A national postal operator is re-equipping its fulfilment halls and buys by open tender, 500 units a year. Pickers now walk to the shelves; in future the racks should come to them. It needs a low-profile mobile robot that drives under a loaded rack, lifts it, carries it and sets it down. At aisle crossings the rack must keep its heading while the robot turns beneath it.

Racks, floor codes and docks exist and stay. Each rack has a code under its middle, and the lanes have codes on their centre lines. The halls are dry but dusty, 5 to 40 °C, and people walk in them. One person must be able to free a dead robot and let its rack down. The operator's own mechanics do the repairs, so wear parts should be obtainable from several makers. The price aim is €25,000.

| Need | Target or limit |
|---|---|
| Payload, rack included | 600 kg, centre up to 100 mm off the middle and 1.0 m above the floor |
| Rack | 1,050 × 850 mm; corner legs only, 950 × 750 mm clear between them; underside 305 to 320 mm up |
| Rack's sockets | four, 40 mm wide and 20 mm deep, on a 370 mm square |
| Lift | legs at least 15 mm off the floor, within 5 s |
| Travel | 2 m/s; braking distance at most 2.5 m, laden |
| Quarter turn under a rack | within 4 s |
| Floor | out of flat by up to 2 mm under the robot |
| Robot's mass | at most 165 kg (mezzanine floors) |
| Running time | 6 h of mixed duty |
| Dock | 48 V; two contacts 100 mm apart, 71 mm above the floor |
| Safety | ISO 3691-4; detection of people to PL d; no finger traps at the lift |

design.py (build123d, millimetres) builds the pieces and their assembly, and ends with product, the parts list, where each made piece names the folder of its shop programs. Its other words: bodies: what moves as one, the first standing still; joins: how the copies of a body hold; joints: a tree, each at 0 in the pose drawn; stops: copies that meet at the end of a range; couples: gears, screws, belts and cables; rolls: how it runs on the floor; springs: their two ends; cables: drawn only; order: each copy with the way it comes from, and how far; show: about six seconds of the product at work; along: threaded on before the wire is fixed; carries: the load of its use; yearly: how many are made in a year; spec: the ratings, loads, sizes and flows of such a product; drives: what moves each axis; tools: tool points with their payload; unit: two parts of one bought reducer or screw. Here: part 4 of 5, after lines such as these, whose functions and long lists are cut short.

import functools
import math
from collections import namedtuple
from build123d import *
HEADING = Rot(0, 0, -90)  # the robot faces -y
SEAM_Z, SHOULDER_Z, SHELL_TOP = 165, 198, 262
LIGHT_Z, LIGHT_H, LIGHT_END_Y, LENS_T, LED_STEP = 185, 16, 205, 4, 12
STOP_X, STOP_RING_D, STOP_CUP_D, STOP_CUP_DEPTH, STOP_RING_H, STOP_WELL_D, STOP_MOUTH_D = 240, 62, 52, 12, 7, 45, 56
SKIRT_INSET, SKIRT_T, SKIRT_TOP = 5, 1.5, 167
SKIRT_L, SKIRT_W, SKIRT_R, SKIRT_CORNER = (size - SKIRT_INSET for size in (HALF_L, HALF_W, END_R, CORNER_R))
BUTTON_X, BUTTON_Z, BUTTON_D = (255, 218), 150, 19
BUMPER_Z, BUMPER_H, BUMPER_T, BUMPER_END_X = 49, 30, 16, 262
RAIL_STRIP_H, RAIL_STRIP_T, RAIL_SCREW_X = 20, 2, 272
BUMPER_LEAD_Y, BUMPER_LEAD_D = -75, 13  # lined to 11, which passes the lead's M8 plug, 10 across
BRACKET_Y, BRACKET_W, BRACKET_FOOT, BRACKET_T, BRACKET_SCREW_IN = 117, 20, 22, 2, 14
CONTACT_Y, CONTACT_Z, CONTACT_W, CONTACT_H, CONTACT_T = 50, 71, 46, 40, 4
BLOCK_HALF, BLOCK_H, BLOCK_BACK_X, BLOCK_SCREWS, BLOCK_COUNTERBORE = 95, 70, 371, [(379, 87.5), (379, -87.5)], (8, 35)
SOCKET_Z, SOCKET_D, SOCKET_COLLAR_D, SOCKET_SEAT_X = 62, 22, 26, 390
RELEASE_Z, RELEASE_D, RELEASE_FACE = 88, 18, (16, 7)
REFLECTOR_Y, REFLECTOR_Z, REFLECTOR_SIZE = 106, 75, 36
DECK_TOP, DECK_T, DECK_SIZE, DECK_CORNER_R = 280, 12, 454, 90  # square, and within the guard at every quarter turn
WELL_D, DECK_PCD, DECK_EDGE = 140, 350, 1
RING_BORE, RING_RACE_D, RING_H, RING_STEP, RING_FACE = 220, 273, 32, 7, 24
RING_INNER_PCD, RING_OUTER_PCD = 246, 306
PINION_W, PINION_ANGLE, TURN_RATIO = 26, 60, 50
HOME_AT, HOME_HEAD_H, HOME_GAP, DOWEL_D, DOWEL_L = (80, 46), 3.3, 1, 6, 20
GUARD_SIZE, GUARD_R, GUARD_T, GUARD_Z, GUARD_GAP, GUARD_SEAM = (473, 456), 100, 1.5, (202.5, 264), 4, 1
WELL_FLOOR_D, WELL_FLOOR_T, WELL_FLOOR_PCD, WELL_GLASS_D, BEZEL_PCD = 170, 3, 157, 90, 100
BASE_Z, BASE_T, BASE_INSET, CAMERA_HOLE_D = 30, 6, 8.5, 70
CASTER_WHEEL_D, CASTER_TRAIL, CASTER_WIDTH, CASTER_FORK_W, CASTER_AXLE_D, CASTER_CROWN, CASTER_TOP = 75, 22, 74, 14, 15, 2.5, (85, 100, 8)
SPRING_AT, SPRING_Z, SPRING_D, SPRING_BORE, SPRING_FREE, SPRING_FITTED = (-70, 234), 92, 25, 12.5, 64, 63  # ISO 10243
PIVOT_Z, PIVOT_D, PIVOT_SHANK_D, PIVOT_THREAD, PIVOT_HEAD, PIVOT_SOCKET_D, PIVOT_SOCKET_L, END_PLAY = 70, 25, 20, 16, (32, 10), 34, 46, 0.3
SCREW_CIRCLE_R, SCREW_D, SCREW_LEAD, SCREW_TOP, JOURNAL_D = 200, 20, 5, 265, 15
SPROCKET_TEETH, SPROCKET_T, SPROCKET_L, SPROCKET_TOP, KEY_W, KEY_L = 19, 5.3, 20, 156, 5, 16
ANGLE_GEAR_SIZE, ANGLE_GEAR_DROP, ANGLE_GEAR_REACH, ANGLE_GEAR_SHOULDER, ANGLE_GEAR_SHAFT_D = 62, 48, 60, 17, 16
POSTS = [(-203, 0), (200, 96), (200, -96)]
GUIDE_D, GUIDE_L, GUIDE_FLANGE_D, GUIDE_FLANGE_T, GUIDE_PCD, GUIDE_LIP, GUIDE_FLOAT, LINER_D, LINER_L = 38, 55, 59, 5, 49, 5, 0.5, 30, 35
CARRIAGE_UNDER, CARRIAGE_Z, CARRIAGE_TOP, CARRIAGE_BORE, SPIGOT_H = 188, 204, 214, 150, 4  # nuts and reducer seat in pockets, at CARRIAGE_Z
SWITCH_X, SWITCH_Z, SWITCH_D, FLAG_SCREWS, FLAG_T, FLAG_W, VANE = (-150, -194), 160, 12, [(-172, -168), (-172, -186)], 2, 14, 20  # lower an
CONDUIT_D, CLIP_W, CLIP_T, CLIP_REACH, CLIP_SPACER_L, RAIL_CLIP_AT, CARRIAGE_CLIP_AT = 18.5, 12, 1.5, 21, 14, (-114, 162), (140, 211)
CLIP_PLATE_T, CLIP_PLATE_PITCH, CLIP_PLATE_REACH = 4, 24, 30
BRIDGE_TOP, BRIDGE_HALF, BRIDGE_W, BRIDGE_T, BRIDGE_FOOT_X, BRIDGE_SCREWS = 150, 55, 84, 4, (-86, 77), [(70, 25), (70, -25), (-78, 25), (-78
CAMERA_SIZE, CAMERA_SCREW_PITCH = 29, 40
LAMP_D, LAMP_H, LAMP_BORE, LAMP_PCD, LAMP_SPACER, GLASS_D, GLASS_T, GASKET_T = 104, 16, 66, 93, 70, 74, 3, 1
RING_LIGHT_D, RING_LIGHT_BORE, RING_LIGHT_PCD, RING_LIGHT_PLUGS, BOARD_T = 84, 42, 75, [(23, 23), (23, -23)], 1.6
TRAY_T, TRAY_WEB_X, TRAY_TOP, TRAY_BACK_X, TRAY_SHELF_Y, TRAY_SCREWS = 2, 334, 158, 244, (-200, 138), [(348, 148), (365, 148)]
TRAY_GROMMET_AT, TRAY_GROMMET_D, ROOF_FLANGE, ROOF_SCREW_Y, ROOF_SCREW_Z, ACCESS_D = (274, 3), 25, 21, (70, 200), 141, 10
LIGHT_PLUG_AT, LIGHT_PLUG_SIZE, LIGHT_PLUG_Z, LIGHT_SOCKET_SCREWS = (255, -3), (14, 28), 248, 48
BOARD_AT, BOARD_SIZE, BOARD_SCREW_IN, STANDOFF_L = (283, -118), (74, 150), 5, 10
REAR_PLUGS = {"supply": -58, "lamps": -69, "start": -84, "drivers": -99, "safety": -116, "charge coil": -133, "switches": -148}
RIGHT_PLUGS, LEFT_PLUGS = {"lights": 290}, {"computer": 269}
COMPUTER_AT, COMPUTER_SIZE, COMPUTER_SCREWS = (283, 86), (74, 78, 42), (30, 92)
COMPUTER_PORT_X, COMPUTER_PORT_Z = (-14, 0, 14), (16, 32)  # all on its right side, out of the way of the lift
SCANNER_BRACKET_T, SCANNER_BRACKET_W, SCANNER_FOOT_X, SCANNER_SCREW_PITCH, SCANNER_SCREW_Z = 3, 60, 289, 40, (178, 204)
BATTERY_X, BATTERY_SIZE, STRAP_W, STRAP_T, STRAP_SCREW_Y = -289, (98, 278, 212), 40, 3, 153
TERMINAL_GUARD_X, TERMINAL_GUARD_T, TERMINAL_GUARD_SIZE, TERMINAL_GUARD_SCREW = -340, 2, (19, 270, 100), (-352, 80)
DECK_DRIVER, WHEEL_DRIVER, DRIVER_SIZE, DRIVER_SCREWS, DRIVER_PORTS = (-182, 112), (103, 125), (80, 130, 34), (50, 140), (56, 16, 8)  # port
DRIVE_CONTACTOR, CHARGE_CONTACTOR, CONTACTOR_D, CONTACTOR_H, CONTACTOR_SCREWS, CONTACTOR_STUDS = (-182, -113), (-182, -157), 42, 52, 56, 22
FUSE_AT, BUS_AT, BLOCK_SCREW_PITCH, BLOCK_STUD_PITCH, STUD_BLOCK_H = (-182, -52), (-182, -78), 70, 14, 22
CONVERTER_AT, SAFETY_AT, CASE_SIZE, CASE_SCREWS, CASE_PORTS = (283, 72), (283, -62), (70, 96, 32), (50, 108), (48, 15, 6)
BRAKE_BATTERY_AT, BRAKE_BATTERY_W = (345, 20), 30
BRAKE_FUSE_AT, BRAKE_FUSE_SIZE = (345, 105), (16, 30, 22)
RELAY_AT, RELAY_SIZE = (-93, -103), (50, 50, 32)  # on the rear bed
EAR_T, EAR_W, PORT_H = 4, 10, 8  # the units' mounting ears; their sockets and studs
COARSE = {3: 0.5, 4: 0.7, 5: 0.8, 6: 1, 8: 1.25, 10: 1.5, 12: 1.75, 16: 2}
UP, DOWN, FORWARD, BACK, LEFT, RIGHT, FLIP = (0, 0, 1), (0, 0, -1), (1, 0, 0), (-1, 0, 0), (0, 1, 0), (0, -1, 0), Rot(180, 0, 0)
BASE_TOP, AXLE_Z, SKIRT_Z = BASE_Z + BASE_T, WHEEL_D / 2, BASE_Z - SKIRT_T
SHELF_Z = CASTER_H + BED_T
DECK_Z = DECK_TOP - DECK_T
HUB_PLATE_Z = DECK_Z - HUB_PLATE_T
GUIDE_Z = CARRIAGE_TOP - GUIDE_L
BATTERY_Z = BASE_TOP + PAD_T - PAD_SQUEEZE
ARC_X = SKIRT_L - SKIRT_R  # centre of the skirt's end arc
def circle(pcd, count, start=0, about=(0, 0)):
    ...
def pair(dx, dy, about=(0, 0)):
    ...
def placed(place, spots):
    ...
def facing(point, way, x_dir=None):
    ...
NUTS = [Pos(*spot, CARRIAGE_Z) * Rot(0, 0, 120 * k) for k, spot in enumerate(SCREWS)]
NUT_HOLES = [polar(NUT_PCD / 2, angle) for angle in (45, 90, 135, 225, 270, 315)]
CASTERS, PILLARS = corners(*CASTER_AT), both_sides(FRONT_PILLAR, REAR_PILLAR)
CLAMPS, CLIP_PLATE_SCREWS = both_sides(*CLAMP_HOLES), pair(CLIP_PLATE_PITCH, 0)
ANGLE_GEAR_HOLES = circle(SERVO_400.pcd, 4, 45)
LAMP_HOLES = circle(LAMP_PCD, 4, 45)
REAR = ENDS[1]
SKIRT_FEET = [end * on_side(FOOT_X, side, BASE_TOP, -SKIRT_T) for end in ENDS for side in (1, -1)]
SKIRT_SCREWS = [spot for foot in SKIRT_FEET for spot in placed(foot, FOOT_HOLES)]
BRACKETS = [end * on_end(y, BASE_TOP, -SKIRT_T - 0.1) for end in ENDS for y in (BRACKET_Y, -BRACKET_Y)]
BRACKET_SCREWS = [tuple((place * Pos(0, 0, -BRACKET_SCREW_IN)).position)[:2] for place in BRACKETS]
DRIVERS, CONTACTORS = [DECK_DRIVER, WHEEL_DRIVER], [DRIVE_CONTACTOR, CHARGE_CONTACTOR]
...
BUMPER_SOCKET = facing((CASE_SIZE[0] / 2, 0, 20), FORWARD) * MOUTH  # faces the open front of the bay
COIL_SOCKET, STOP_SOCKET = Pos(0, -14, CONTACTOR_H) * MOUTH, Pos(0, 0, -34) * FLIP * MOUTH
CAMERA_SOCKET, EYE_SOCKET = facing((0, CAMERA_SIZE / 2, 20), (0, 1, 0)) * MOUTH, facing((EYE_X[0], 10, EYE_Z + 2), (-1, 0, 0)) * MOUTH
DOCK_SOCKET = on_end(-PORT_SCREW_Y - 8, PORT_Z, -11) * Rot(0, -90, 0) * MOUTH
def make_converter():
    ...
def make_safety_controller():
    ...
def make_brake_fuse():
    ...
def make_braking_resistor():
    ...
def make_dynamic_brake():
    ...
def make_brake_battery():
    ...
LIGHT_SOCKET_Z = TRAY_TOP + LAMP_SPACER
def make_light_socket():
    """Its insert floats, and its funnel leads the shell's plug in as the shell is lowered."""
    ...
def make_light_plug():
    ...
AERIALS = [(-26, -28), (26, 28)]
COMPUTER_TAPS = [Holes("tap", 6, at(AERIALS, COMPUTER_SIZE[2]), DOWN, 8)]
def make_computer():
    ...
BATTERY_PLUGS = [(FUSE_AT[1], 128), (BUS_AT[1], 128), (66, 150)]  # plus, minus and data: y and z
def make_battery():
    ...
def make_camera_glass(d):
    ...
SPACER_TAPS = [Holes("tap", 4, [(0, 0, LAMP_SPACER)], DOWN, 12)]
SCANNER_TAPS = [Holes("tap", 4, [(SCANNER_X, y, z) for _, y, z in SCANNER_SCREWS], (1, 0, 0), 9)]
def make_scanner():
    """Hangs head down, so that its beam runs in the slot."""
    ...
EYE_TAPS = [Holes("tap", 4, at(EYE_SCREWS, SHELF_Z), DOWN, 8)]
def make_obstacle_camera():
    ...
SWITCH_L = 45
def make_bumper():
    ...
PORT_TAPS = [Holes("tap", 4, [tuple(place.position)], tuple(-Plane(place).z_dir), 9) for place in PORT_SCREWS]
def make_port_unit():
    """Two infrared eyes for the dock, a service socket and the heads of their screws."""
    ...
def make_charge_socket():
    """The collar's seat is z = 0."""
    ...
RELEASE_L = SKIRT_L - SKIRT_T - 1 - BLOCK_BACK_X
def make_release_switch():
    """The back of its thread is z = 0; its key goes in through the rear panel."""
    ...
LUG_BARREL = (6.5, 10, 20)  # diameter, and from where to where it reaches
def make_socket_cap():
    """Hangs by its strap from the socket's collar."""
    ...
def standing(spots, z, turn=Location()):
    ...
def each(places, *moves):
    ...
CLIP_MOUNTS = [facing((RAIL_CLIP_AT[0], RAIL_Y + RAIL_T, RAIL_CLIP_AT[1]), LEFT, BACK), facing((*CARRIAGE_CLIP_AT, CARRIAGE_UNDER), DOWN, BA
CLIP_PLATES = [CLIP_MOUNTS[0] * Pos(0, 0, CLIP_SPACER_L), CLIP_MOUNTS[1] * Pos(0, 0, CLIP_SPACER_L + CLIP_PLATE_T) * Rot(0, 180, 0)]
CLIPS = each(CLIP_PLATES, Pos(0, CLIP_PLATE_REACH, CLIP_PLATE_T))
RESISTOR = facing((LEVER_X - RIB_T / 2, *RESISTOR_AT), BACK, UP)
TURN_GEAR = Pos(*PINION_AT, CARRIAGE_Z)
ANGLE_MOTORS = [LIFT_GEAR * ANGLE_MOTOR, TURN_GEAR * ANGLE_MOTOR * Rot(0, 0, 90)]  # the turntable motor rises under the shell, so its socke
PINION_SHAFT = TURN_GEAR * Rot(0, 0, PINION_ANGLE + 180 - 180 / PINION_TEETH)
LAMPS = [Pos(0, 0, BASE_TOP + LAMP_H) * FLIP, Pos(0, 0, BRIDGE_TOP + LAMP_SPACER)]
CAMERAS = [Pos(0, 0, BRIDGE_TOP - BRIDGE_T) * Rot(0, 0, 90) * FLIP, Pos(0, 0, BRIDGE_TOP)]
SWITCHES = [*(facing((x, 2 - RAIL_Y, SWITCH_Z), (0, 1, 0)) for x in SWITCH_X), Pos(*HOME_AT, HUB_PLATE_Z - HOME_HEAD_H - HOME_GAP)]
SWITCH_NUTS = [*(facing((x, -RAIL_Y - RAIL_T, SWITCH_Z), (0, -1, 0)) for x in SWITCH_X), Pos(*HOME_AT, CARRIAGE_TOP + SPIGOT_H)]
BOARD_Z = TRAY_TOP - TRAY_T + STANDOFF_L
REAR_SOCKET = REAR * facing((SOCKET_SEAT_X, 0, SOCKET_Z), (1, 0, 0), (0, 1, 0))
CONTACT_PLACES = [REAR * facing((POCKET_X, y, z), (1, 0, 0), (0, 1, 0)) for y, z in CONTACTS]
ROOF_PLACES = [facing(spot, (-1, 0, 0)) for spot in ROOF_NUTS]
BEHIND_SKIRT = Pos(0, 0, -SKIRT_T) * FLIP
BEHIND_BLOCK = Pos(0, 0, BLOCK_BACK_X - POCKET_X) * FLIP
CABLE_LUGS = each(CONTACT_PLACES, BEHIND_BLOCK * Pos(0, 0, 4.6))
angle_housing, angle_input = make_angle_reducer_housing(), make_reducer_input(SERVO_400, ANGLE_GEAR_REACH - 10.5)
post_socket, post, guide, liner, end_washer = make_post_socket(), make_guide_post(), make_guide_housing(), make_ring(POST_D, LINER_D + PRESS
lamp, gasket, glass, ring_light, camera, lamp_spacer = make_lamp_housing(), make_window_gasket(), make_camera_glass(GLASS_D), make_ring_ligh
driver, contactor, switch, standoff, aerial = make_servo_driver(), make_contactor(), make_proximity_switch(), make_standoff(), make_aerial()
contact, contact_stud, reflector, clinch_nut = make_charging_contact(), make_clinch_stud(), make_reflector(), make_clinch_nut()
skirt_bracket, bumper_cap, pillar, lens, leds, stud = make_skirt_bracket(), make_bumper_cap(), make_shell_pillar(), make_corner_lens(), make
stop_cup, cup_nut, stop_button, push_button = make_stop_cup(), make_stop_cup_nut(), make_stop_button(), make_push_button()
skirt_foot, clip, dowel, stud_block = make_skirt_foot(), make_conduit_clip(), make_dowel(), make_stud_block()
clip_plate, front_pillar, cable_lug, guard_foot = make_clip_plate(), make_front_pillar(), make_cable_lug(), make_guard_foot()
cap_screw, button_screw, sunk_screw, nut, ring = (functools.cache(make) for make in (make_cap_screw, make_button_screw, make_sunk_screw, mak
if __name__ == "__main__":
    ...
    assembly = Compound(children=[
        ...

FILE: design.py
        *[place * cap_screw(6, 20) for place in each(NUTS, *standing(NUT_HOLES, POCKET_ROOF))],  # Ball nut screw
        *[place * guide for place in standing(POSTS, GUIDE_Z)],  # Guide housing
        *[place * liner for place in standing(POSTS, GUIDE_Z + GUIDE_LIP)],  # Guide bush
        *[place * button_screw(5, 16) for place in each(standing(POSTS, GUIDE_Z), *standing(GUIDE_SCREWS, GUIDE_TOP))],  # Guide screw
        *[place * ring(5.3, 10, CLIP_SPACER_L) for place in each(CLIP_MOUNTS, *standing(CLIP_PLATE_SCREWS, 0))],  # Clip spacer
        *[place * clip_plate for place in CLIP_PLATES],  # Clip plate
        *[place * button_screw(5, 25) for place in each(CLIP_MOUNTS, *standing(CLIP_PLATE_SCREWS, CLIP_SPACER_L + CLIP_PLATE_T))],  # Clip plate screw
        *[place * clip for place in CLIPS],  # Conduit clip
        *[place * button_screw(5, 8) for place in each(CLIPS, Pos(0, 0, CLIP_T))],  # Clip screw
        Location() * make_lift_flag(),  # Lift flag-1
        *[place * button_screw(5, 10) for place in standing(FLAG_SCREWS, CARRIAGE_UNDER - FLAG_T, FLIP)],  # Flag screw
        Location() * make_lift_guard(),  # Lift guard-1
        *[place * guard_foot for place in each(GUARD_TABS, Pos(0, 0, CARRIAGE_TOP))],  # Guard foot
        *[place * button_screw(5, 10) for place in standing(GUARD_SCREWS, CARRIAGE_TOP + GUARD_T)],  # Guard screw
        *[place * switch for place in SWITCHES],  # Proximity switch
        *[place * nut(12, 18, 6) for place in SWITCH_NUTS],  # Switch nut
        TURN_GEAR * angle_housing,  # Turn reducer housing-1
        ANGLE_MOTORS[1] * angle_input,  # Turn reducer input-1
        PINION_SHAFT * make_angle_reducer_output(PINION_W),  # Turn reducer output-1
        *[place * sunk_screw(5, 20) for place in each([TURN_GEAR], *standing(ANGLE_GEAR_HOLES, POCKET_ROOF))],  # Turn reducer screw
        PINION_SHAFT * Pos(0, 0, ANGLE_GEAR_SHOULDER) * make_pinion(),  # Pinion-1
        Pos(0, 0, CARRIAGE_TOP) * make_slewing_inner(),  # Slewing ring inner-1
        Pos(0, 0, CARRIAGE_TOP + RING_STEP) * Rot(0, 0, PINION_ANGLE) * make_slewing_outer(),  # Slewing ring outer-1
        *[place * cap_screw(8, 40) for place in standing(circle(RING_INNER_PCD, 12, 15), CARRIAGE_TOP + RING_H - 11)],  # Inner race screw
        Pos(0, 0, HUB_PLATE_Z) * make_turntable_flange(),  # Turntable flange-1
        *[place * cap_screw(8, 25) for place in standing(RING_SCREWS, DECK_Z - COUNTERBORE[1])],  # Outer race screw
        Pos(*HOME_AT, HUB_PLATE_Z) * FLIP * button_screw(6, 12),  # Home target-1
        *[place * dowel for place in standing(DOWELS, HUB_PLATE_Z - DOWEL_L / 2)],  # Flange dowel
        Pos(0, 0, HUB_PLATE_Z - WELL_FLOOR_T) * make_well_floor(),  # Well floor-1
        *[place * button_screw(4, 10) for place in standing(WELL_FLOOR_SCREWS, HUB_PLATE_Z - WELL_FLOOR_T, FLIP)],  # Well floor screw
        Pos(0, 0, HUB_PLATE_Z) * make_camera_glass(WELL_GLASS_D),  # Well glass-1
        Pos(0, 0, HUB_PLATE_Z) * make_well_bezel(),  # Well bezel-1
        *[place * button_screw(3, 8) for place in standing(BEZEL_SCREWS, HUB_PLATE_Z - WELL_FLOOR_T, FLIP)],  # Bezel screw
        Pos(0, 0, DECK_Z) * make_deck(),  # Deck-1
        *[place * sunk_screw(8, 25) for place in standing(circle(DECK_PCD, 8), DECK_TOP)],  # Deck screw
        *[place * stud for place in standing(STUDS, DECK_TOP)],  # Locating stud
        *[place * sunk_screw(8, 20) for place in standing(STUDS, DECK_Z, FLIP)],  # Stud screw
        Location() * make_camera_bridge(),  # Camera bridge-1
        *[Pos(x, y, z + BRIDGE_T) * button_screw(5, 10) for x, y, z in BRIDGE_FEET],  # Bridge screw
        *[place * camera for place in CAMERAS],  # Code camera
        *[place * cap_screw(3, 6) for place in each(CAMERAS, *standing(pair(CAMERA_SCREW_PITCH, 0), 3))],  # Camera screw
        *[place * lamp_spacer for place in standing(LAMP_HOLES, BRIDGE_TOP) + standing(LIGHT_SOCKET_HOLES, TRAY_TOP)],  # Lamp spacer
        *[place * lamp for place in LAMPS],  # Lamp housing
        *[place * gasket for place in each(LAMPS, Pos(0, 0, GLASS_SEAT))],  # Window gasket
        *[place * glass for place in each(LAMPS, Pos(0, 0, GLASS_SEAT + GASKET_T))],  # Camera window
        *[place * ring_light for place in each(LAMPS, Pos(0, 0, -BOARD_T))],  # Ring light
        *[place * cap_screw(3, 6) for place in each(LAMPS, *standing(RING_LIGHT_HOLES, -BOARD_T, FLIP))],  # Ring light screw
        *[place * cap_screw(4, 22) for z in (BASE_TOP, BRIDGE_TOP + LAMP_SPACER) for place in standing(LAMP_HOLES, z + LAMP_H)],  # Lamp screw
        Location() * make_terminal_guard(),  # Terminal guard-1
        *[place * button_screw(4, 8) for place in standing(TERMINAL_GUARD_SCREWS, BASE_TOP + TERMINAL_GUARD_T)],  # Terminal guard screw
        Pos(BATTERY_X, 0, BASE_TOP) * make_battery_pad(),  # Battery pad-1
        Pos(BATTERY_X, 0, BATTERY_Z) * make_battery(),  # Battery-1
        Pos(BATTERY_X, 0, SHELF_Z) * make_battery_strap(),  # Battery strap-1
        *[place * cap_screw(6, 12) for place in standing(pair(0, 2 * STRAP_SCREW_Y, (BATTERY_X, 0)), SHELF_Z + STRAP_T)],  # Strap screw
        *[place * driver for place in standing(DRIVERS, BASE_TOP)],  # Servo driver
        *[place * contactor for place in standing(CONTACTORS, BASE_TOP)],  # Contactor
        Pos(*FUSE_AT, BASE_TOP) * stud_block,  # Main fuse-1
        Pos(*BUS_AT, BASE_TOP) * stud_block,  # Return bus-1
        Pos(*CONVERTER_AT, BASE_TOP) * make_converter(),  # Converter-1
        Pos(*SAFETY_AT, BASE_TOP) * make_safety_controller(),  # Safety controller-1
        Pos(*BRAKE_BATTERY_AT, BASE_TOP) * make_brake_battery(),  # Brake battery-1
        Pos(*BRAKE_FUSE_AT, BASE_TOP) * make_brake_fuse(),  # Brake fuse-1
        Pos(*RELAY_AT, SHELF_Z) * make_dynamic_brake(),  # Dynamic brake-1
        *[place * cap_screw(4, 10) for place in standing(ELECTRIC_SCREWS, BASE_TOP + EAR_T) + standing(RELAY_SCREWS, SHELF_Z + EAR_T)],  # Unit screw
        RESISTOR * make_braking_resistor(),  # Braking resistor-1

        *[place * cap_screw(4, 8) for place in each([RESISTOR], *standing(RESISTOR_HOLES, EAR_T))],  # Resistor screw
        Location() * make_front_tray(),  # Front tray-1
        *[place * button_screw(5, 10) for place in standing(TRAY_FEET, SHELF_Z + TRAY_T)],  # Tray screw
        Pos(*TRAY_GROMMET_AT, TRAY_TOP - TRAY_T) * make_grommet(TRAY_GROMMET_D, TRAY_T, 2.5, 1.5),  # Tray grommet-1
        *[place * clinch_nut for place in standing(TRAY_NUTS, TRAY_TOP - TRAY_T, FLIP) + ROOF_PLACES],  # Tray nut
        Location() * make_slot_roof(),  # Slot roof-1
        Location() * make_right_slot_roof(),  # Right slot roof-1
        *[place * button_screw(4, 8) for place in each(ROOF_PLACES, FLIP * Pos(0, 0, 2 * TRAY_T))],  # Roof screw
        *[place * standoff for place in standing(STANDOFFS, TRAY_TOP - TRAY_T)],  # Standoff
        Pos(*BOARD_AT, BOARD_Z) * make_control_board(),  # Control board-1
        *[place * cap_screw(3, 6) for place in standing(STANDOFFS, BOARD_Z + BOARD_T)],  # Board screw
        Pos(*COMPUTER_AT, TRAY_TOP) * make_computer(),  # Computer-1
        *[place * cap_screw(4, 8) for place in each([Pos(*COMPUTER_AT)], *standing(COMPUTER_HOLES, TRAY_TOP + EAR_T))],  # Computer screw
        *[place * aerial for place in each([Pos(*COMPUTER_AT)], *standing(AERIALS, TRAY_TOP + COMPUTER_SIZE[2]))],  # Aerial
        Pos(*LIGHT_PLUG_AT, LIGHT_SOCKET_Z) * make_light_socket(),  # Light socket-1
        *[place * cap_screw(4, 10) for place in standing(LIGHT_SOCKET_HOLES, LIGHT_SOCKET_Z + EAR_T)],  # Light socket screw
        Location() * make_scanner_bracket(),  # Scanner bracket-1
        Location() * make_scanner(),  # Laser scanner-1
        Location() * make_obstacle_camera(),  # Obstacle camera-1
        *[place * button_screw(4, 8) for place in [facing(spot, (-1, 0, 0)) for spot in SCANNER_SCREWS] + standing(SCANNER_FOOT_SCREWS, TRAY_TOP + SCANNER_BRACKET_T) + standing(EYE_SCREWS, SHELF_Z + TRAY_T)],  # Sensor screw
        REAR * make_charging_block(),  # Charging block-1
        *[place * cap_screw(4, 40) for place in standing(placed(REAR, BLOCK_SCREWS), BASE_TOP + BLOCK_H - BLOCK_COUNTERBORE[1])],  # Block screw
        *[place * contact for place in CONTACT_PLACES],  # Charging contact
        *[place * contact_stud for place in each(CONTACT_PLACES, Pos(0, 0, CONTACT_T) * FLIP)],  # Contact stud
        *[place * ring(6.4, 12, 1.6, 0.1) for place in each(CONTACT_PLACES, BEHIND_BLOCK)],  # Contact washer
        *[place * nut(6, 10, 3) for place in each(CONTACT_PLACES, *(BEHIND_BLOCK * Pos(0, 0, z) for z in (1.6, 5.6)))],  # Contact nut
        *[place * cable_lug for place in CABLE_LUGS],  # Cable lug
        REAR_SOCKET * make_charge_socket(),  # Charge socket-1
        REAR * facing((BLOCK_BACK_X, 0, RELEASE_Z), (1, 0, 0), (0, 1, 0)) * make_release_switch(),  # Release switch-1
        REAR_SOCKET * Pos(0, 0, 12) * Rot(0, 0, 15) * make_socket_cap(),  # Socket cap-1
        *[place * skirt_bracket for place in BRACKETS],  # Skirt bracket
        *[place * clinch_nut for place in each(BRACKETS, BRACKET_NUT)],  # Bracket nut
        *[place * button_screw(4, 8) for place in standing(BRACKET_SCREWS, BASE_TOP + BRACKET_T)],  # Bracket screw
        *[place * skirt_foot for place in SKIRT_FEET],  # Skirt foot
        *[place * button_screw(5, 8) for place in standing(SKIRT_SCREWS, BASE_TOP + SKIRT_T)],  # Skirt screw
        Location() * make_front_skirt(),  # Front skirt-1
        REAR * make_rear_skirt(),  # Rear skirt-1
        *[place * clinch_nut for place in each(RAIL_NUTS + CAP_NUTS + each([REAR], *PANEL_NUTS), BEHIND_SKIRT)],  # Clinch nut
        Location() * make_bumper_rail(),  # Bumper rail-1
        *[place * button_screw(4, 8) for place in each(RAIL_NUTS + BRACKET_SPOTS, Pos(0, 0, RAIL_STRIP_T))],  # Bumper rail screw
        BUMPER_LEAD * Pos(0, 0, -SKIRT_T) * make_grommet(BUMPER_LEAD_D, SKIRT_T + RAIL_STRIP_T, 1, 1),  # Bumper grommet-1
        Location() * make_bumper(),  # Bumper-1
        *[place * bumper_cap for place in CAPS],  # Bumper cap
        *[place * cap_screw(4, 16) for place in each(CAP_NUTS, Pos(0, 0, BUMPER_T - CAP_COUNTERBORE[1]))],  # Bumper cap screw
        REAR * make_rear_panel(),  # Rear panel-1
        REAR * make_port_unit(),  # Docking port-1
        *[REAR * place * button_screw(4, 8) for place in each(PANEL_NUTS + BRACKET_SPOTS + PORT_SCREWS, Pos(0, 0, SKIRT_T))],  # Panel screw
        *[REAR * Pos(ARC_X, 0, REFLECTOR_Z) * Rot(0, 0, math.degrees(y / SKIRT_R)) * Pos(-ARC_X, 0) * reflector for y in (REFLECTOR_Y, -REFLECTOR_Y)],  # Dock reflector
        BUTTONS[0] * push_button,  # Start button-1
        BUTTONS[1] * push_button,  # Reset button-1
        *[place * nut(BUTTON_D, 22, 3) for place in each(BUTTONS, BEHIND_SKIRT)],  # Button nut
        *[place * stop_cup for place in STOPS],  # Stop cup
        *[place * cup_nut for place in each(STOPS, BEHIND_SKIRT)],  # Stop cup nut
        *[place * stop_button for place in each(STOPS, Pos(0, 0, 3 - STOP_CUP_DEPTH))],  # Stop button
        *[place * nut(22, 27, 5) for place in each(STOPS, Pos(0, 0, -STOP_CUP_DEPTH) * FLIP)],  # Stop button nut
        *[place * front_pillar for place in standing(PILLARS[:2], BASE_TOP)],  # Front pillar
        *[place * pillar for place in standing(PILLARS[2:], SHELF_Z)],  # Shell pillar
        Location() * make_shell(),  # Shell-1
        *[place * button_screw(5, 12) for place in standing(PILLARS, SHELL_TOP)],  # Shell screw
        *[place * lens for place in LIGHTS],  # Corner lens
        *[place * leds for place in LIGHTS],  # LED strip
        Pos(*LIGHT_PLUG_AT, LIGHT_PLUG_Z) * make_light_plug(),  # Light plug-1
    ])
    assembly.location = HEADING


# ---- Wiring
def world(point):
    """A point or direction of the robot's own frame, as the robot stands."""
    return [round(v, 3) for v in (HEADING * Pos(*point)).position]


def lead(d, colour, *route):
    """A cable along corner points, bent to 3.2 diameters at each. A body's name among them holds for the points after it."""
    body, stops = "frame", []
    for item in route:
        if isinstance(item, str):
            body = item
        elif not stops or Vector(*item) != stops[-1][1]:
            stops.append((body, Vector(*item)))
    runs = [(b - a).normalized() for (_, a), (_, b) in zip(stops, stops[1:])]
    through = [(*stops[0], runs[0])]
    for (body, corner), before, after in zip(stops[1:], runs, runs[1:]):
        back = 3.2 * d * math.tan(math.radians(before.get_angle(after)) / 2)
        through += [(body, corner - before * back, before), (body, corner + after * back, after)]
    through.append((*stops[-1], runs[-1]))
    return {"d": d, "finish": f"{colour} rubber", "through": [[body, world(point), world(way)] for body, point, way in through]}


def wire(d, colour, start, end, *between, bodies=("frame", "frame")):
    """A cable between two terminals. Each is a place whose z points the way out, and the length to the first corner."""
    (a, b), (c, last) = ([(place * Pos(0, 0, z)).position for z in (0, reach)][::way] for (place, reach), way in ((start, 1), (end, -1)))
    return lead(d, colour, bodies[0], a, b, "frame", *between, bodies[1], c, last)


def port(unit, row, k):
    """A socket of a driver, the converter or the safety controller, in the rear (-1) or front (1) row."""
    size, (apart, pitch, count) = (DRIVER_SIZE, DRIVER_PORTS) if unit in DRIVERS else (CASE_SIZE, CASE_PORTS)
    return Pos(*unit) * Pos(row * apart / 2, (k - (count - 1) / 2) * pitch, BASE_TOP + size[2] + PORT_H)


def block_stud(block, k, aside=0):
    return Pos(*block) * Pos((k - 1.5) * BLOCK_STUD_PITCH, aside, BASE_TOP + STUD_BLOCK_H + PORT_H)


def pole(unit, side):
    return Pos(*unit) * Pos(side * CONTACTOR_STUDS / 2, 0, BASE_TOP + CONTACTOR_H + PORT_H)


def coil(unit):
    return Pos(*unit, BASE_TOP) * COIL_SOCKET


def battery_plug(k, aside=0):
    y, z = BATTERY_PLUGS[k]
    return facing((BATTERY_X + BATTERY_SIZE[0] / 2 + PORT_H, y + aside, z), FORWARD)


def board_plug(name):
    (x, y), (half_x, half_y), z = BOARD_AT, (size / 2 for size in BOARD_SIZE), BOARD_Z + 5
    if name in REAR_PLUGS:
        return facing((x - half_x, REAR_PLUGS[name], z), BACK)
    return facing((RIGHT_PLUGS[name], y - half_y, z), RIGHT) if name in RIGHT_PLUGS else facing((LEFT_PLUGS[name], y + half_y, z), LEFT)


def stop_socket(k):
    return STOPS[k] * Pos(0, 0, 3 - STOP_CUP_DEPTH) * STOP_SOCKET


def button_back(k, aside=0):
    return BUTTONS[k] * Pos(aside, 0, -32) * FLIP


def behind_block(y, z):
    """Where a potted lead leaves the tail of the charge socket or the release switch."""
    return facing((8 - BLOCK_BACK_X, y, z), FORWARD)


def lug_end(k):
    return CABLE_LUGS[k] * facing((0, -LUG_BARREL[2], LUG_BARREL[0] / 2), RIGHT)


def computer_port(k, row):
    return facing((COMPUTER_AT[0] + COMPUTER_PORT_X[k], COMPUTER_AT[1] - COMPUTER_SIZE[1] / 2 - 3, TRAY_TOP + COMPUTER_PORT_Z[row]), RIGHT)


def fuse_socket(k):
    return Pos(*BRAKE_FUSE_AT, BASE_TOP) * BRAKE_FUSE_SOCKETS[k]


def relay_socket(k):
    return Pos(*RELAY_AT, SHELF_Z) * RELAY_SOCKETS[k]


def strip_end(k, at_side):
    """Where a lead leaves an LED strip, at the robot's side or at its front."""
    along = Pos(-2, 0) if at_side else Rot(0, 0, LIGHT_TURN) * Pos(LIGHT_TAIL - 10, 0)
    return LIGHTS[k] * Pos(LIGHT_START[0], LIGHT_START[1] + LIGHT_R) * along * facing((0, LENS_T + 3 - LIGHT_R, 0), LEFT)


def conduit(reach, y=0, z=0):
    """The way through the conduit, from reach behind the rail's clip to as far ahead of the carriage's."""
    fixed, moving = ((clip * Pos(0, *CLIP_CENTRE)).position + (0, y, z) for clip in CLIPS)
    return [fixed - (reach, 0), fixed + (CLIP_W, 0), "carriage", moving - (CLIP_W, 0), moving + (reach, 0)]


# Rails: the start button wakes the battery and switches it off. It gives 48 V, 40 A steady and 80 A peak, to which the drivers are held, to the fuse block:
#   80 A (10 mm2 throughout): through the drive contactor to both servo drivers, which precharge themselves from their 24 V logic supply.
#   30 A (6 mm2): straight to the touch-proof socket, so a flat pack takes charge; and through the charge contactor to the bare contacts, which are dead until docked.
#   10 A (1.5 mm2): to the converter. Its 24 V, 4.8 A of the 6.2 that it gives, feed the safety controller with scanner and drive contactor and the brake battery's charger (0.9 A);
#     behind a 5 A fuse of their own the four motor brakes (2 x 11 W and 2 x 7 W, 1.5 A), through the drivers' brake supply inputs;
#     and behind the board's 3 A fuse (2.4 A) computer, cameras, lights, limit switches, charge contactor and the bus cable. 5 V and 3.3 V are made on the board.
# Bus cable: 24 V and CAN run from the board through wheel driver and deck driver to docking port and battery; the deck driver's 24 V feed the home switch.
#   Computer and safety controller each join the bus at the board.
# Motors: the wheel driver feeds both 750 W motors (19 A, 45 A peak), the deck driver the 400 W lift and turntable motors (10 A, 25 A peak).
#   Each motor has one cable for phases and brake, and one for its encoder. Laden straight starts are held to 35 N m a wheel, 0.8 m/s2 on the level.
# Braking energy: above 58 V on the drivers' common link, as when the pack refuses charge or the contactor is open, the wheel driver's chopper puts it
#   into the 2 ohm resistor. That takes 1.7 kW; a laden stop from 2 m/s returns 1.3 kW at first, and 1.5 kJ at most.
# Stop circuit: both buttons, the bumper and the scanner's protective field reach the safety controller on two channels each, and the socket's pilot on one.
#   Over CAN it has the drives brake at 1.1 m/s2 (1.8 m from 2 m/s), then takes both torque-off channels from each driver, which closes the brakes, and drops the drive
#   contactor, whose mirror contact it reads. Buttons and bumper latch until Reset is pressed. It watches the wheels' speed, and allows 0.3 m/s backward.
# Fields: by that speed the safety controller selects the scanner's field set, on two channels: 3 m up to 2 m/s, 1.2 m up to 1 m/s, and up to 0.3 m/s
#   a short field as wide as the robot, which passes between a rack's legs. Each has a laden twin that is as wide as the rack and leaves its legs out.
# Rescue: the key switch at the rear puts the brake battery on the drivers' release inputs. It frees the wheels, or lets the deck sink. The lift motor's phases
#   run through the dynamic brake, whose relay the deck driver holds only while it has torque. Dropped, it parts them from the driver and joins them
#   through 3 x 1.5 ohm, so that the laden deck sinks at about 4 mm/s and its 380 J go into these.
# The limit switches change 10 mm before the ends of the stroke, and the lift's encoder counts on from there.
# The other leads are tied to beds, rails, carriage and shell, 10 or more from the chain; those of the shell end in its plug. The ties are left out
CABLES = [
    wire(6, "red", (battery_plug(0), 29), (block_stud(FUSE_AT, 0), 62)),  # battery to fuse block
    wire(6, "black", (battery_plug(1), 29), (block_stud(BUS_AT, 0), 62)),  # battery to return bus
    wire(6, "red", (block_stud(FUSE_AT, 3), 32), (pole(DRIVE_CONTACTOR, -1), 53)),  # 80 A fuse to drive contactor
    wire(6, "red", (pole(DRIVE_CONTACTOR, 1), 27), (port(DECK_DRIVER, -1, 0), 19), (-172, -10, 136), (-181, 29, 135)),  # drive contactor to deck driver
    wire(6, "black", (block_stud(BUS_AT, 3), 42), (port(DECK_DRIVER, -1, 1), 23), (-161, -65, 122), (-165, 31, 127)),  # its return
    wire(6, "red", (port(DECK_DRIVER, 1, 0), 51), (port(WHEEL_DRIVER, -1, 0), 26), (-19, 49, 122), (33, 49, 113)),  # 48 V on to the wheel driver
    wire(6, "black", (port(DECK_DRIVER, 1, 1), 53), (port(WHEEL_DRIVER, -1, 1), 30), (-25, 49, 114), (41, 49, 100)),  # its return
    wire(5, "red", (block_stud(FUSE_AT, 1, -3), 62), (pole(CHARGE_CONTACTOR, 1), 16)),  # 30 A fuse to charge contactor
    wire(5, "red", (pole(CHARGE_CONTACTOR, -1), 60), (lug_end(1), 70), (-250, -168, 168), (-350, -155, 168)),  # charge contactor to plus contact
    wire(5, "black", (block_stud(BUS_AT, 1, 3), 42), (lug_end(0), 26), (-249, -169, 138), (-358, -153, 122)),  # return bus to minus contact
    wire(5, "red", (block_stud(FUSE_AT, 1, 3), 80), (behind_block(1.5, SOCKET_Z + 3.5), 17), (-250, -170, 147), (-346, -156, 140), (-346, -110, 72)),  # 30 A fuse to charge socket
    wire(5, "black", (block_stud(BUS_AT, 1, -3), 40), (behind_block(1.5, SOCKET_Z - 3.5), 17), (-224, -130, 116), (-250, -170, 130), (-346, -165, 130), (-346, -120, 60)),  # its return
    wire(4, "red", (block_stud(FUSE_AT, 2), 34), (port(CONVERTER_AT, -1, 0), 9), (-149, -55, 113), (54, -46, 114), (154, -41, 118), (233, -36, 121)),  # 10 A fuse to converter
    wire(4, "black", (block_stud(BUS_AT, 2), 36), (port(CONVERTER_AT, -1, 1), 20), (-119, -51, 120), (143, -49, 116), (259, -33, 117)),  # its return
    wire(4, "grey", (port(CONVERTER_AT, -1, 2), 31), (board_plug("supply"), 13), (232, -39, 147)),  # 24 V to the board
    wire(4, "grey", (port(CONVERTER_AT, 1, 0), 14), (port(SAFETY_AT, 1, 5), 14)),  # 24 V to the safety controller
    wire(3, "grey", (port(CONVERTER_AT, 1, 2), 11), (Pos(*BRAKE_BATTERY_AT, BASE_TOP) * BRAKE_BATTERY_SOCKETS[0], 10)),  # 24 V to the brake battery
    wire(4, "grey", (port(CONVERTER_AT, 1, 3), 20), (fuse_socket(1), 20)),  # 24 V to the brake fuse
    wire(4, "grey", (fuse_socket(0), 19), (port(WHEEL_DRIVER, 1, 6), 17), (262, 131, 115), (159, 158, 115)),  # brake supply to the wheel driver
    wire(4, "grey", (port(WHEEL_DRIVER, -1, 5), 26), (port(DECK_DRIVER, 1, 7), 17), (32, 104, 146), (-72, 112, 146), (-129, 132, 127)),  # and on to the deck driver
    wire(5, "white", (port(WHEEL_DRIVER, 1, 5), 20), (RESISTOR * RESISTOR_SOCKET, 20)),  # chopper to braking resistor
    wire(4, "white", (Pos(*BRAKE_BATTERY_AT, BASE_TOP) * BRAKE_BATTERY_SOCKETS[1], 22), (behind_block(-3, RELEASE_Z), 18),
         (220, -46, 118), (81, -42, 133), (-130, -68, 132), (-256, -166, 154), (-353, -139, 127)),  # brake battery to release switch
    wire(4, "white", (behind_block(3, RELEASE_Z), 19), (port(DECK_DRIVER, -1, 4), 28), (-362, 138, 115), (-252, 165, 130)),  # release switch to deck driver
    wire(7, "orange", (Pos(46, 126, 99), 26), (port(WHEEL_DRIVER, 1, 3), 36), bodies=("left rocker", "frame")),  # left motor and brake
    wire(5, "green", (Pos(42, 71, 97), 20), (port(WHEEL_DRIVER, -1, 3), 27), bodies=("left rocker", "frame")),  # left encoder
    wire(7, "orange", (Pos(46, -126, 99), 28), (port(WHEEL_DRIVER, 1, 0), 26), (78, -55, 144), (105, 4, 128), bodies=("right rocker", "frame")),  # right motor and brake
    wire(5, "green", (Pos(42, -71, 97), 20), (port(WHEEL_DRIVER, 1, 1), 24), (57, -57, 128), bodies=("right rocker", "frame")),  # right encoder
    wire(7, "orange", (facing((99, -37, 107), BACK), 16), (relay_socket(0), 20), (57, -52, 108), (13, -66, 143), (-16, -63, 141), (-30, -70, 134)),  # lift motor and brake, to the dynamic brake
    wire(7, "orange", (relay_socket(1), 4), (port(DECK_DRIVER, 1, 2), 37), (-83, -29, 121)),  # and on to the deck driver
    wire(3, "black", (relay_socket(2), 15), (port(DECK_DRIVER, -1, 7), 15)),  # the dynamic brake's coil
    wire(5, "green", (Pos(108, 18, 108), 16), (port(DECK_DRIVER, 1, 3), 30), (63, 47, 129), (-20, 50, 129), (-123, 106, 121)),  # lift encoder
    wire(7, "orange", (port(DECK_DRIVER, -1, 6), 54), (Pos(228, 209, 165), 26), *conduit(40, 0, -3), bodies=("frame", "carriage")),  # turntable motor and brake
    wire(5, "green", (port(DECK_DRIVER, -1, 5), 48), (Pos(283, 204, 163), 25),
         (-175, 237, 211), *conduit(30, 2.6, 2.6), (199, 247, 192), bodies=("frame", "carriage")),  # turntable encoder
    wire(4, "grey", (port(DECK_DRIVER, 1, 6), 66), (SWITCHES[2] * Pos(0, 0, -SWITCH_L - 8) * FLIP, 10),
         (-140, 226, 189), *conduit(28, -2.6, 2.2), (194, 177, 197), (157, 122, 180), (103, 68, 174), bodies=("frame", "carriage")),  # home switch
    lead(CONDUIT_D, "black", *conduit(CLIP_W)),  # their conduit
    wire(4, "blue", (board_plug("drivers"), 21), (port(WHEEL_DRIVER, 1, 2), 29), (224, -79, 158), (235, -8, 132), (238, 34, 119), (163, 62, 117)),  # bus to the wheel driver
    wire(4, "blue", (port(WHEEL_DRIVER, -1, 2), 17), (port(DECK_DRIVER, 1, 5), 27), (66, 101, 117), (26, 100, 147), (-89, 110, 142)),  # bus and brake release, between the drivers
    wire(4, "blue", (port(DECK_DRIVER, -1, 2), 60), (battery_plug(2, 5), 10)),  # bus to the battery
    wire(4, "blue", (port(DECK_DRIVER, -1, 3), 26), (REAR * DOCK_SOCKET, 13), (-252, 166, 135), (-351, 140, 124)),  # bus to the docking port
    wire(5, "yellow", (stop_socket(0), 26), (port(SAFETY_AT, -1, 0), 30), (249, -172, 140)),  # front stop
    wire(5, "yellow", (stop_socket(1), 14), (port(SAFETY_AT, -1, 5), 20), (-218, 185, 161), (-157, 99, 137), (-119, 74, 133), (-2, 51, 136), (236, 36, 133)),  # rear stop
    wire(4, "yellow", (BUMPER_LEAD * Pos(0, 0, RAIL_STRIP_T + 3) * FLIP, 22), (Pos(*SAFETY_AT, BASE_TOP) * BUMPER_SOCKET, 50),
         (374, 90, 49), (374, 90, 76), (374, -40, 76)),  # bumper: its loop lets it be plugged in while the skirt stands 250 off
    wire(4, "yellow", (SCANNER_SOCKETS[1], 24), (port(SAFETY_AT, 1, 4), 7), (277, 9, 239), (272, 0, 141), (292, -29, 108)),  # scanner: supply and safety outputs
    wire(4, "yellow", (SCANNER_SOCKETS[2], 22), (port(SAFETY_AT, 1, 2), 20), (280, -6, 241), (277, -3, 140)),  # scanner: field selection
    wire(4, "blue", (board_plug("safety"), 16), (port(SAFETY_AT, 1, 0), 20), (230, -116, 140)),  # safety controller: CAN
    wire(3, "yellow", (button_back(1), 7), (port(SAFETY_AT, 1, 3), 8), (299, 235, 157), (309, 29, 109)),  # reset button
    wire(3, "yellow", (behind_block(-4.5, SOCKET_Z), 11), (port(SAFETY_AT, -1, 1), 5),
         (-355, -131, 64), (-352, -150, 148), (-253, -163, 160), (-174, -94, 140), (-127, -65, 135), (24, -55, 138), (230, -74, 130)),  # the socket's pilot
    wire(4, "yellow", (port(SAFETY_AT, -1, 2), 14), (coil(DRIVE_CONTACTOR), 32),
         (230, -62, 133), (69, -56, 103), (8, -49, 108), (-108, -59, 116), (-133, -90, 123)),  # drive contactor: coil and mirror contact
    wire(4, "yellow", (port(SAFETY_AT, -1, 3), 4), (port(DECK_DRIVER, 1, 4), 16), (240, -57, 114), (68, -53, 122), (-59, -47, 125), (-86, -3, 124), (-134, 81, 121)),  # torque off, deck driver
    wire(5, "yellow", (port(SAFETY_AT, -1, 4), 18), (port(WHEEL_DRIVER, 1, 4), 11), (248, 12, 139), (175, 82, 138)),  # torque off and wheel speeds, wheel driver
    wire(4, "blue", (board_plug("computer"), 3), (computer_port(0, 0), 30)),  # computer: 24 V and CAN
    wire(4, "grey", (SCANNER_SOCKETS[0], 20), (computer_port(2, 1), 33), (293, 11, 239)),  # scanner: data
    wire(4, "grey", (EYE_SOCKET, 33), (computer_port(1, 0), 38), (274, 5, 130)),  # obstacle camera
    wire(4, "grey", (CAMERAS[1] * CAMERA_SOCKET, 22), (computer_port(0, 1), 30), (152, 53, 135), (220, 46, 133), (253, 8, 178)),  # rack camera
    wire(4, "grey", (CAMERAS[0] * CAMERA_SOCKET, 15), (computer_port(1, 1), 40), (54, -50, 138), (160, -45, 132), (236, -35, 135), (244, -15, 180)),  # floor camera
    wire(3, "black", (board_plug("lamps"), 4), (LAMPS[1] * Pos(*RING_LIGHT_PLUGS[0], -3) * FLIP, 6), (169, -50, 136), (150, -41, 135), (102, -17, 162), (52, 8, 191)),  # upper ring light
    wire(3, "black", (LAMPS[1] * Pos(*RING_LIGHT_PLUGS[1], -3) * FLIP, 3), (LAMPS[0] * Pos(*RING_LIGHT_PLUGS[0], -3) * FLIP, 3), (23, -43, 155), (23, -45, 149), (23, -39, 122)),  # lower ring light
    wire(3, "black", (board_plug("start"), 23), (button_back(0, -3), 14), (231, -64, 154), (291, 6, 141), (306, 204, 147)),  # start button
    wire(3, "black", (button_back(0, 3), 14), (battery_plug(2, -5), 12), (309, 194, 154), (287, 64, 145), (223, 41, 133), (29, 55, 142), (-128, 59, 135)),  # start button wakes the battery
    wire(4, "black", (board_plug("charge coil"), 12), (coil(CHARGE_CONTACTOR), 25), (150, -200, 173), (-100, -202, 173), (-130, -198, 173)),  # charge contactor's coil
    wire(4, "grey", (board_plug("switches") * Pos(0, 2.2), 9), (SWITCHES[0] * Pos(0, 0, -SWITCH_L - 8) * FLIP, 21), (162, -204, 185), (-95, -202, 177), (-128, -288, 174)),  # lower limit switch
    wire(4, "grey", (board_plug("switches") * Pos(0, -2.2), 10), (SWITCHES[1] * Pos(0, 0, -SWITCH_L - 8) * FLIP, 24), (152, -207, 180), (-102, -207, 181), (-110, -290, 181)),  # upper limit switch
    wire(3, "black", (board_plug("lights"), 11), (Pos(*LIGHT_PLUG_AT, LIGHT_SOCKET_Z) * FLIP, 7), (279, -203, 186), (262, -28, 210)),  # to the lights' socket
    *(cable for k, side in enumerate((1, -1)) for cable in (
        wire(3, "black", (Pos(*LIGHT_PLUG_AT, LIGHT_PLUG_Z) * facing((LIGHT_PLUG_SIZE[0] / 2 + 4, 10 * side, 5), FORWARD), 74), (strip_end(k, False), 18), (335, 170 * side, 242)),  # front lights
        wire(3, "black", (strip_end(k, True), 14), (strip_end(k + 2, True), 14), (275, 298 * side, 222), (-275, 298 * side, 222)))),  # rear lights
]


# ---- The product
def copies(piece, *numbers):
    return [f"{piece}-{n}" for n in numbers]


def some(piece, count, lot=0):
    """The lot-th run of count copies of a piece."""
    return copies(piece, *range(lot * count + 1, (lot + 1) * count + 1))


def kit(n, *pieces):
    return [f"{piece}-{n}" for piece in pieces]


def tapped(rows):
    return [{"male": False, "d": d, "pitch": pitch or COARSE[d], "from": list(mouth), "to": list(Vector(mouth) + Vector(way) * depth)}
            for kind, d, mouths, way, depth, pitch in rows if kind in ("tap", "blind") for mouth in mouths]


def thread(d, z0, z1, pitch=None, male=True):
    return [{"male": male, "d": d, "pitch": pitch or COARSE[d], "from": [0, 0, z0], "to": [0, 0, z1]}]


def made(name, material, finish, **more):
    return {name: {"folder": name.lower().replace(" ", "_"), "material": material, "finish": finish, **more}}


def bought(name, sold_as, finish=None, grams=None, **more):
    return {name: {"bought": sold_as, **({"finish": finish, "grams": grams} if finish else {}), **more}}


def put(names, way=UP, travel=120, **more):
    return {"put": [names] if isinstance(names, str) else names, "from": world(way), "travel": travel, **more}


def first(*names):
    return {"put": list(names)}


def group(name, steps, way, travel, **more):
    return [{"group": name, "steps": steps}, put("@" + name, way, travel, **more)]


def square_to(piece, places, start=1, sense=1, travel=25):
    """One step a copy, each along the z of its place."""
    return [put(f"{piece}-{n}", Plane(place).z_dir * sense, travel) for n, place in enumerate(places, start)]


S235, AL, SHEET, FREE_STEEL = "mild steel S235", "aluminium 6061-T6", "steel DC01", "free-cutting steel 11SMnPb30"
FRAME_GREY, BLACK, ANODISED, ZINC, BRIGHT = "#3a3d42 paint", "#15181b paint", "#1a1b1e anodised aluminium", "zinc steel", "aluminium"
WHEEL_SERVO = "servo motor 48 V 750 W 2.4 N m 3000 rpm, 80 mm flange, with brake and encoder"
DECK_SERVO = "servo motor 48 V 400 W 1.27 N m 3000 rpm, 60 mm flange, with brake and encoder"

WHEEL_REDUCER, LIFT_REDUCER, TURN_REDUCER = "planetary wheel-hub reducer 12:1", "right-angle planetary reducer 15:1", "right-angle planetary reducer 50:1"
BALL_SCREW = "ball screw 20 x 5 with tapped flange nut, wipers and machined end"
CASTER = f"twin-wheel swivel caster 75 x 2 x 30 with crowned polyurethane treads, 300 kg, bolt holes 60 x 80, trail {CASTER_TRAIL}, swivel radius 68 at most"
SLEWING_RING, SCREW_BEARING = "sealed four-point slewing ring bearing, centring bore 220 H7, two dowel holes, hardened teeth m2.5 z140", "angular contact ball bearing 7202 B 2RS, 15 x 35 x 11"

PIECES = [
    made("Base plate", S235, FRAME_GREY, threads=tapped(BASE_HOLES)), made("Side rail", S235, FRAME_GREY, threads=tapped(RAIL_HOLES)), made("Cross wall", S235, FRAME_GREY),
    made("Cross rib", S235, FRAME_GREY), made("Pivot rib", S235, FRAME_GREY, threads=tapped(PIVOT_RIB_HOLES)),
    made("Pivot plate", S235, FRAME_GREY), made("Stop lug", S235, FRAME_GREY, threads=tapped(STOP_LUG_HOLES)),
    made("Pivot socket", S235, FRAME_GREY, threads=thread(PIVOT_THREAD, PIVOT_SOCKET[-1][1], -PIVOT_SOCKET_L, male=False)),
    made("Front bed", S235, FRAME_GREY, threads=tapped([seat_taps(FRONT_SEATS), *FRONT_BED_HOLES])), made("Rear bed", S235, FRAME_GREY, threads=tapped([seat_taps(REAR_SEATS), *REAR_BED_HOLES])),
    made("Battery shelf", S235, FRAME_GREY, threads=tapped(SHELF_HOLES)),
    made("Rocker", S235, FRAME_GREY), made("Rocker boss", S235, FRAME_GREY), made("Caster plate", S235, FRAME_GREY, threads=tapped(CASTER_PLATE_HOLES)),
    made("Front lever", "structural steel S355", FRAME_GREY), made("Spring seat", S235, FRAME_GREY),
    made("Pivot pin", "alloy steel 42CrMo4", "blackened steel", threads=thread(PIVOT_THREAD, *PIN_THREAD)),
    made("Wheel hub", AL, BRIGHT), made("Tyre", "TPU", "#33363a rubber"),
    made("Bearing tower", AL, BRIGHT), made("Bearing cap", S235, ZINC), made("Screw spacer", FREE_STEEL, "blackened steel"),
    made("Post socket", AL, BRIGHT), made("Guide post", "hardened shaft steel", "steel"), made("Guide housing", AL, BRIGHT), made("End washer", FREE_STEEL, ZINC),
    made("Lift bracket", S235, ZINC), made("Idler stud", FREE_STEEL, "blackened steel"), made("Carriage", AL, BRIGHT, threads=tapped(CARRIAGE_HOLES)), made("Lift flag", SHEET, ZINC),
    made("Clip plate", S235, ZINC, threads=tapped(CLIP_PLATE_HOLES)), made("Lift guard", SHEET, BLACK), made("Guard foot", SHEET, BLACK), made("Well floor", SHEET, BLACK), made("Well bezel", AL, BRIGHT),
    made("Pinion", "case-hardening steel 16MnCr5", "steel"), made("Turntable flange", AL, ANODISED),
    made("Deck", AL, "#303134 paint"), made("Locating stud", "stainless steel 303", "stainless steel"),
    made("Camera bridge", S235, BLACK), made("Lamp housing", AL, ANODISED), made("Window gasket", "rubber EPDM", "black rubber"),
    made("Ring light", "FR4", "white plastic"), made("Control board", "FR4", "green plastic"),
    made("Battery pad", "foam", "black rubber"), made("Battery strap", SHEET, ZINC), made("Front tray", SHEET, BLACK), made("Slot roof", SHEET, BLACK),
    made("Right slot roof", SHEET, BLACK), made("Scanner bracket", "aluminium 5052-H32", ANODISED), made("Terminal guard", "ABS V0", "black plastic"),
    made("Charging block", "acetal (POM)", "black plastic"), made("Charging contact", "copper", "nickel"),
    made("Skirt bracket", SHEET, ZINC), made("Skirt foot", SHEET, BLACK), made("Front skirt", SHEET, BLACK), made("Rear skirt", SHEET, BLACK), made("Rear panel", SHEET, BLACK),
    made("Bumper rail", "aluminium 5052-H32", BRIGHT), made("Bumper cap", "acetal (POM)", "black plastic"),
    made("Stop cup", AL, "#f2c230 paint", threads=thread(STOP_CUP_D, *STOP_THREAD, 1.5)), made("Stop cup nut", AL, BRIGHT, threads=thread(STOP_CUP_D, 0, STOP_NUT_H, 1.5, False)),
    made("Shell pillar", AL, BRIGHT, threads=thread(8, -1.5, -PILLAR_STEM)), made("Front pillar", AL, BRIGHT, threads=thread(8, -1.5, -FRONT_PILLAR_STEM)),
    made("Shell", "ABS", "#1c56b8 paint"), made("Corner lens", "acrylic", "clear"),
    *(bought(name, f"rubber grommet for a {d} mm hole", "black rubber", grams, material="rubber EPDM")
      for name, d, grams in (("Tray grommet", TRAY_GROMMET_D, 2), ("Bumper grommet", BUMPER_LEAD_D, 0.5))),
    bought("Caster top", CASTER, ZINC, 560), bought("Caster fork", CASTER, ZINC, 560), bought("Caster wheels", CASTER, "#4a4d52 rubber", 260),
    bought("Die spring", f"die spring ISO 10243 red, {SPRING_D} x {SPRING_BORE}, free length {SPRING_FREE}, 123 N/mm, ends ground", "#b5281e paint", 95, material="spring steel"),
    bought("Pivot bush", "flanged bronze bush 25 x 30 x 18", "bronze", 32, material="sintered bronze"),
    bought("Guide bush", "sintered bronze bush 25 x 30 x 35", "bronze", 55, material="sintered bronze"),
    *(bought(name, "rubber buffer 25 x 15 with an M6 stud", "black rubber", 16, material="rubber NR", threads=thread(6, 0, -BASE_T)) for name in ("Droop buffer", "Bump buffer")),
    bought("Conduit clip", "ribbed P-clip for corrugated conduit 18.5", "black plastic", 3, material="PA6"), bought("Clip spacer", f"spacer sleeve 5.3 x 10 x {CLIP_SPACER_L}", ZINC, 6),
    *(bought(f"{motor} motor {part}", sold_as, finish, grams) for motor, sold_as, masses in (("Wheel", WHEEL_SERVO, (1750, 700, 650, 150)), ("Deck", DECK_SERVO, (950, 380, 370, 100)))
      for part, finish, grams in zip(("stator", "rotor", "brake", "encoder"), (BLACK, "steel", "#55585e paint", "#8f1d1d plastic"), masses)),
    bought("Wheel reducer housing", WHEEL_REDUCER, BRIGHT, 1500, threads=tapped(HUB_GEAR_TAPS)), bought("Wheel reducer input", WHEEL_REDUCER, "steel", 120),
    bought("Wheel reducer output", WHEEL_REDUCER, "steel", 1050, threads=tapped(HUB_OUTPUT_TAPS)),
    *(entry for name, sold_as, hub in (("Lift", LIFT_REDUCER, SPROCKET_L), ("Turn", TURN_REDUCER, PINION_W)) for entry in (
        bought(f"{name} reducer housing", sold_as, BRIGHT, 1200, threads=tapped(ANGLE_GEAR_TAPS)), bought(f"{name} reducer input", sold_as, "steel", 80),
        bought(f"{name} reducer output", sold_as, "steel", 420, threads=tapped(shaft_end_tap(hub))))),
    bought("Ball screw", BALL_SCREW, "steel", 340, threads=thread(JOURNAL_D, SCREW_FOOT, SCREW_THREAD_TOP, 1)), bought("Ball nut", BALL_SCREW, "steel", 300, threads=tapped(NUT_TAPS)),
    bought("Screw bearing inner", SCREW_BEARING, "steel", 15), bought("Screw bearing outer", SCREW_BEARING, "steel", 30),
    bought("Bearing locknut", "self-locking slotted nut GUK M15 x 1", ZINC, 13, threads=thread(JOURNAL_D, 0, LOCKNUT_T, 1, False)),
    bought("Sprocket key", "parallel key DIN 6885 5 x 5 x 16", "steel", 3),
    bought("Screw sprocket", "sprocket 06B, 19 hardened teeth, keyed bore 15", "blackened steel", 210), bought("Drive sprocket", "sprocket 06B, 19 hardened teeth, keyed bore 16", "blackened steel", 205),
    bought("Idler sprocket", "idler sprocket 06B, 19 hardened teeth, bore 35", "blackened steel", 85),
    bought("Idler bearing inner", "BEARING 6202"), bought("Idler bearing outer", "BEARING 6202"),
    bought("Chain", f"roller chain 06B-1, {CHAIN_LINKS} links, one a connecting link", "steel", 550),
    bought("Slewing ring inner", SLEWING_RING, "blackened steel", 4600), bought("Slewing ring outer", SLEWING_RING, "blackened steel", 8000, threads=tapped(RING_TAPS)),
    bought("Proximity switch", "inductive proximity sensor M12, 4 mm, 24 V", "nickel", 30, threads=thread(SWITCH_D, 0, -SWITCH_L, 1)),
    bought("Code camera", "code-reading camera 24 V 2 W with lens", "#25272b paint", 90), bought("Camera window", "coated glass disc 74 x 3", "clear", 32, material="glass"),
    bought("Well glass", "toughened coated glass disc 90 x 3", "clear", 48, material="glass"),
    bought("Lamp spacer", "hexagon spacer M4 x 70, male and female", "nickel", 22, threads=thread(4, 0, -6) + tapped(SPACER_TAPS)),
    bought("Battery", "LiFePO4 battery pack 48 V 20 Ah, 80 A peak, with protection board that wakes on charge, thermistors and switch input", "#27405e paint", 10500),
    bought("Brake battery", "NiMH standby pack 24 V 0.7 Ah with trickle charger, thermistor and 3 A fuse", "#27405e plastic", 260),
    bought("Servo driver", "two-axis servo driver 48 V, 2 x 20 A, 2 x 50 A peak, with precharge, 58 V brake chopper, 24 V logic supply, CAN, brake outputs on a 24 V supply of their own "
           "with release input, dynamic-brake output, two-channel safe torque off", "#2b2d31 paint", 620),
    bought("Braking resistor", "aluminium-housed braking resistor 2 ohm 100 W, 5 kJ pulse, with thermal switch", BRIGHT, 260),
    bought("Dynamic brake", "dynamic brake unit: three-pole changeover relay 25 A, 24 V coil, with 3 x 1.5 ohm 10 W on its break contacts", "#2b2d31 paint", 130),
    bought("Brake fuse", "covered fuse holder with a 5 A fuse, 32 V", "#b5281e plastic", 20),
    bought("Safety controller", "safety controller 24 V, PL e, with two-channel inputs, speed monitor, field-selection outputs, contactor feedback, manual reset and CAN", "#e8c11c plastic", 300),
    bought("Contactor", "DC contactor 100 A, 24 V coil, with mirror contact", "black plastic", 200),
    bought("Main fuse", "covered fuse block with an 80 A, a 30 A and a 10 A fuse, 58 V", "#b5281e plastic", 80), bought("Return bus", "covered four-stud bus block 100 A", "black plastic", 85),
    bought("Release switch", "key switch M18 with potted leads, 24 V 3 A: run, wheels free, and against a spring lower", "nickel", 35, threads=thread(RELEASE_D, 0, RELEASE_L, 1)),
    bought("Light socket", "floating blind-mate socket, four poles, 24 V 3 A", "black plastic", 14), bought("Light plug", "blind-mate plug, four poles, 24 V 3 A, with leads", "black plastic", 12),
    bought("Converter", "DC-DC converter 48 V to 24 V 150 W", BRIGHT, 380),
    bought("Computer", "fanless navigation computer 24 V 20 W with Wi-Fi, CAN and inertial unit", "#4b4f57 paint", 420, threads=tapped(COMPUTER_TAPS)),
    bought("Aerial", "dual-band Wi-Fi stub aerial", "black plastic", 8, threads=thread(6, 0, -6)),
    bought("Laser scanner", "safety laser scanner 80 x 80 x 95, 24 V 6 W, PL d, protective fields to 5 m in sets switched by two-channel inputs, two OSSD outputs and data port",
           "#101114 plastic", 800, threads=tapped(SCANNER_TAPS)),
    bought("Obstacle camera", "depth camera, USB, 3 W", "#b8bcc2 paint", 75, threads=tapped(EYE_TAPS)),
    bought("Docking port", "infrared docking transceiver with service socket, 24 V", "nickel", 70, threads=tapped(PORT_TAPS)),
    bought("Charge socket", "touch-proof charging socket M22, 25 A, two poles and pilot, with potted leads", "nickel", 45, threads=thread(SOCKET_D, 0, BLOCK_BACK_X - SOCKET_SEAT_X, 1.5)),
    bought("Socket cap", "tethered dust cap for a 26 mm socket", "#c8222a rubber", 4, material="silicone"),
    bought("Dock reflector", "self-adhesive reflector foil 36 x 36", "white plastic", 1, material="PET"),
    bought("Bumper", "self-adhesive rubber safety edge 30 x 16 with a four-wire switch strip and a keyed M8 plug on its 0.45 m lead", "#111214 rubber", 330, material="rubber EPDM"),
    *(bought(name, "lit push button 19 mm, 24 V", finish, 20, threads=thread(BUTTON_D, 0, -20, 1)) for name, finish in (("Start button", "#25d37a plastic"), ("Reset button", "#3c5cff plastic"))),
    bought("Button nut", "panel nut M19 x 1", "nickel", 3, threads=thread(BUTTON_D, 0, 3, 1, False)),
    bought("Stop button", "emergency stop button 22 mm, 40 mm head, twist release, two break contacts", "#d8431f plastic", 45, threads=thread(22, 0, -14, 1)),
    bought("Stop button nut", "panel nut M22 x 1", "black plastic", 2, threads=thread(22, 0, 5, 1, False)),
    bought("LED strip", "RGB LED strip 24 V 2 W with leads", "#a8e6ff plastic", 6),
    bought("Idler washer", "thick washer DIN 7349 M8, 21 x 4", ZINC, 9),
    bought("Cable lug", "tinned ring lug M6 for 6 mm2 with an insulated barrel", "tin", 2),
    # Screws in tapped holes, and the threads of pillars and stop cups, go in with medium threadlocker; it is no piece here
    *({name: {"bought": sold_as, "finish": "stainless steel"}} for name, sold_as in (("Deck screw", "ISO10642 M8x25"), ("Panel screw", "ISO7380 M4x8"), ("Bumper cap screw", "ISO4762 M4x16"))),
    {"Contact stud": {"bought": "STUD M6x20", "finish": "nickel"}},
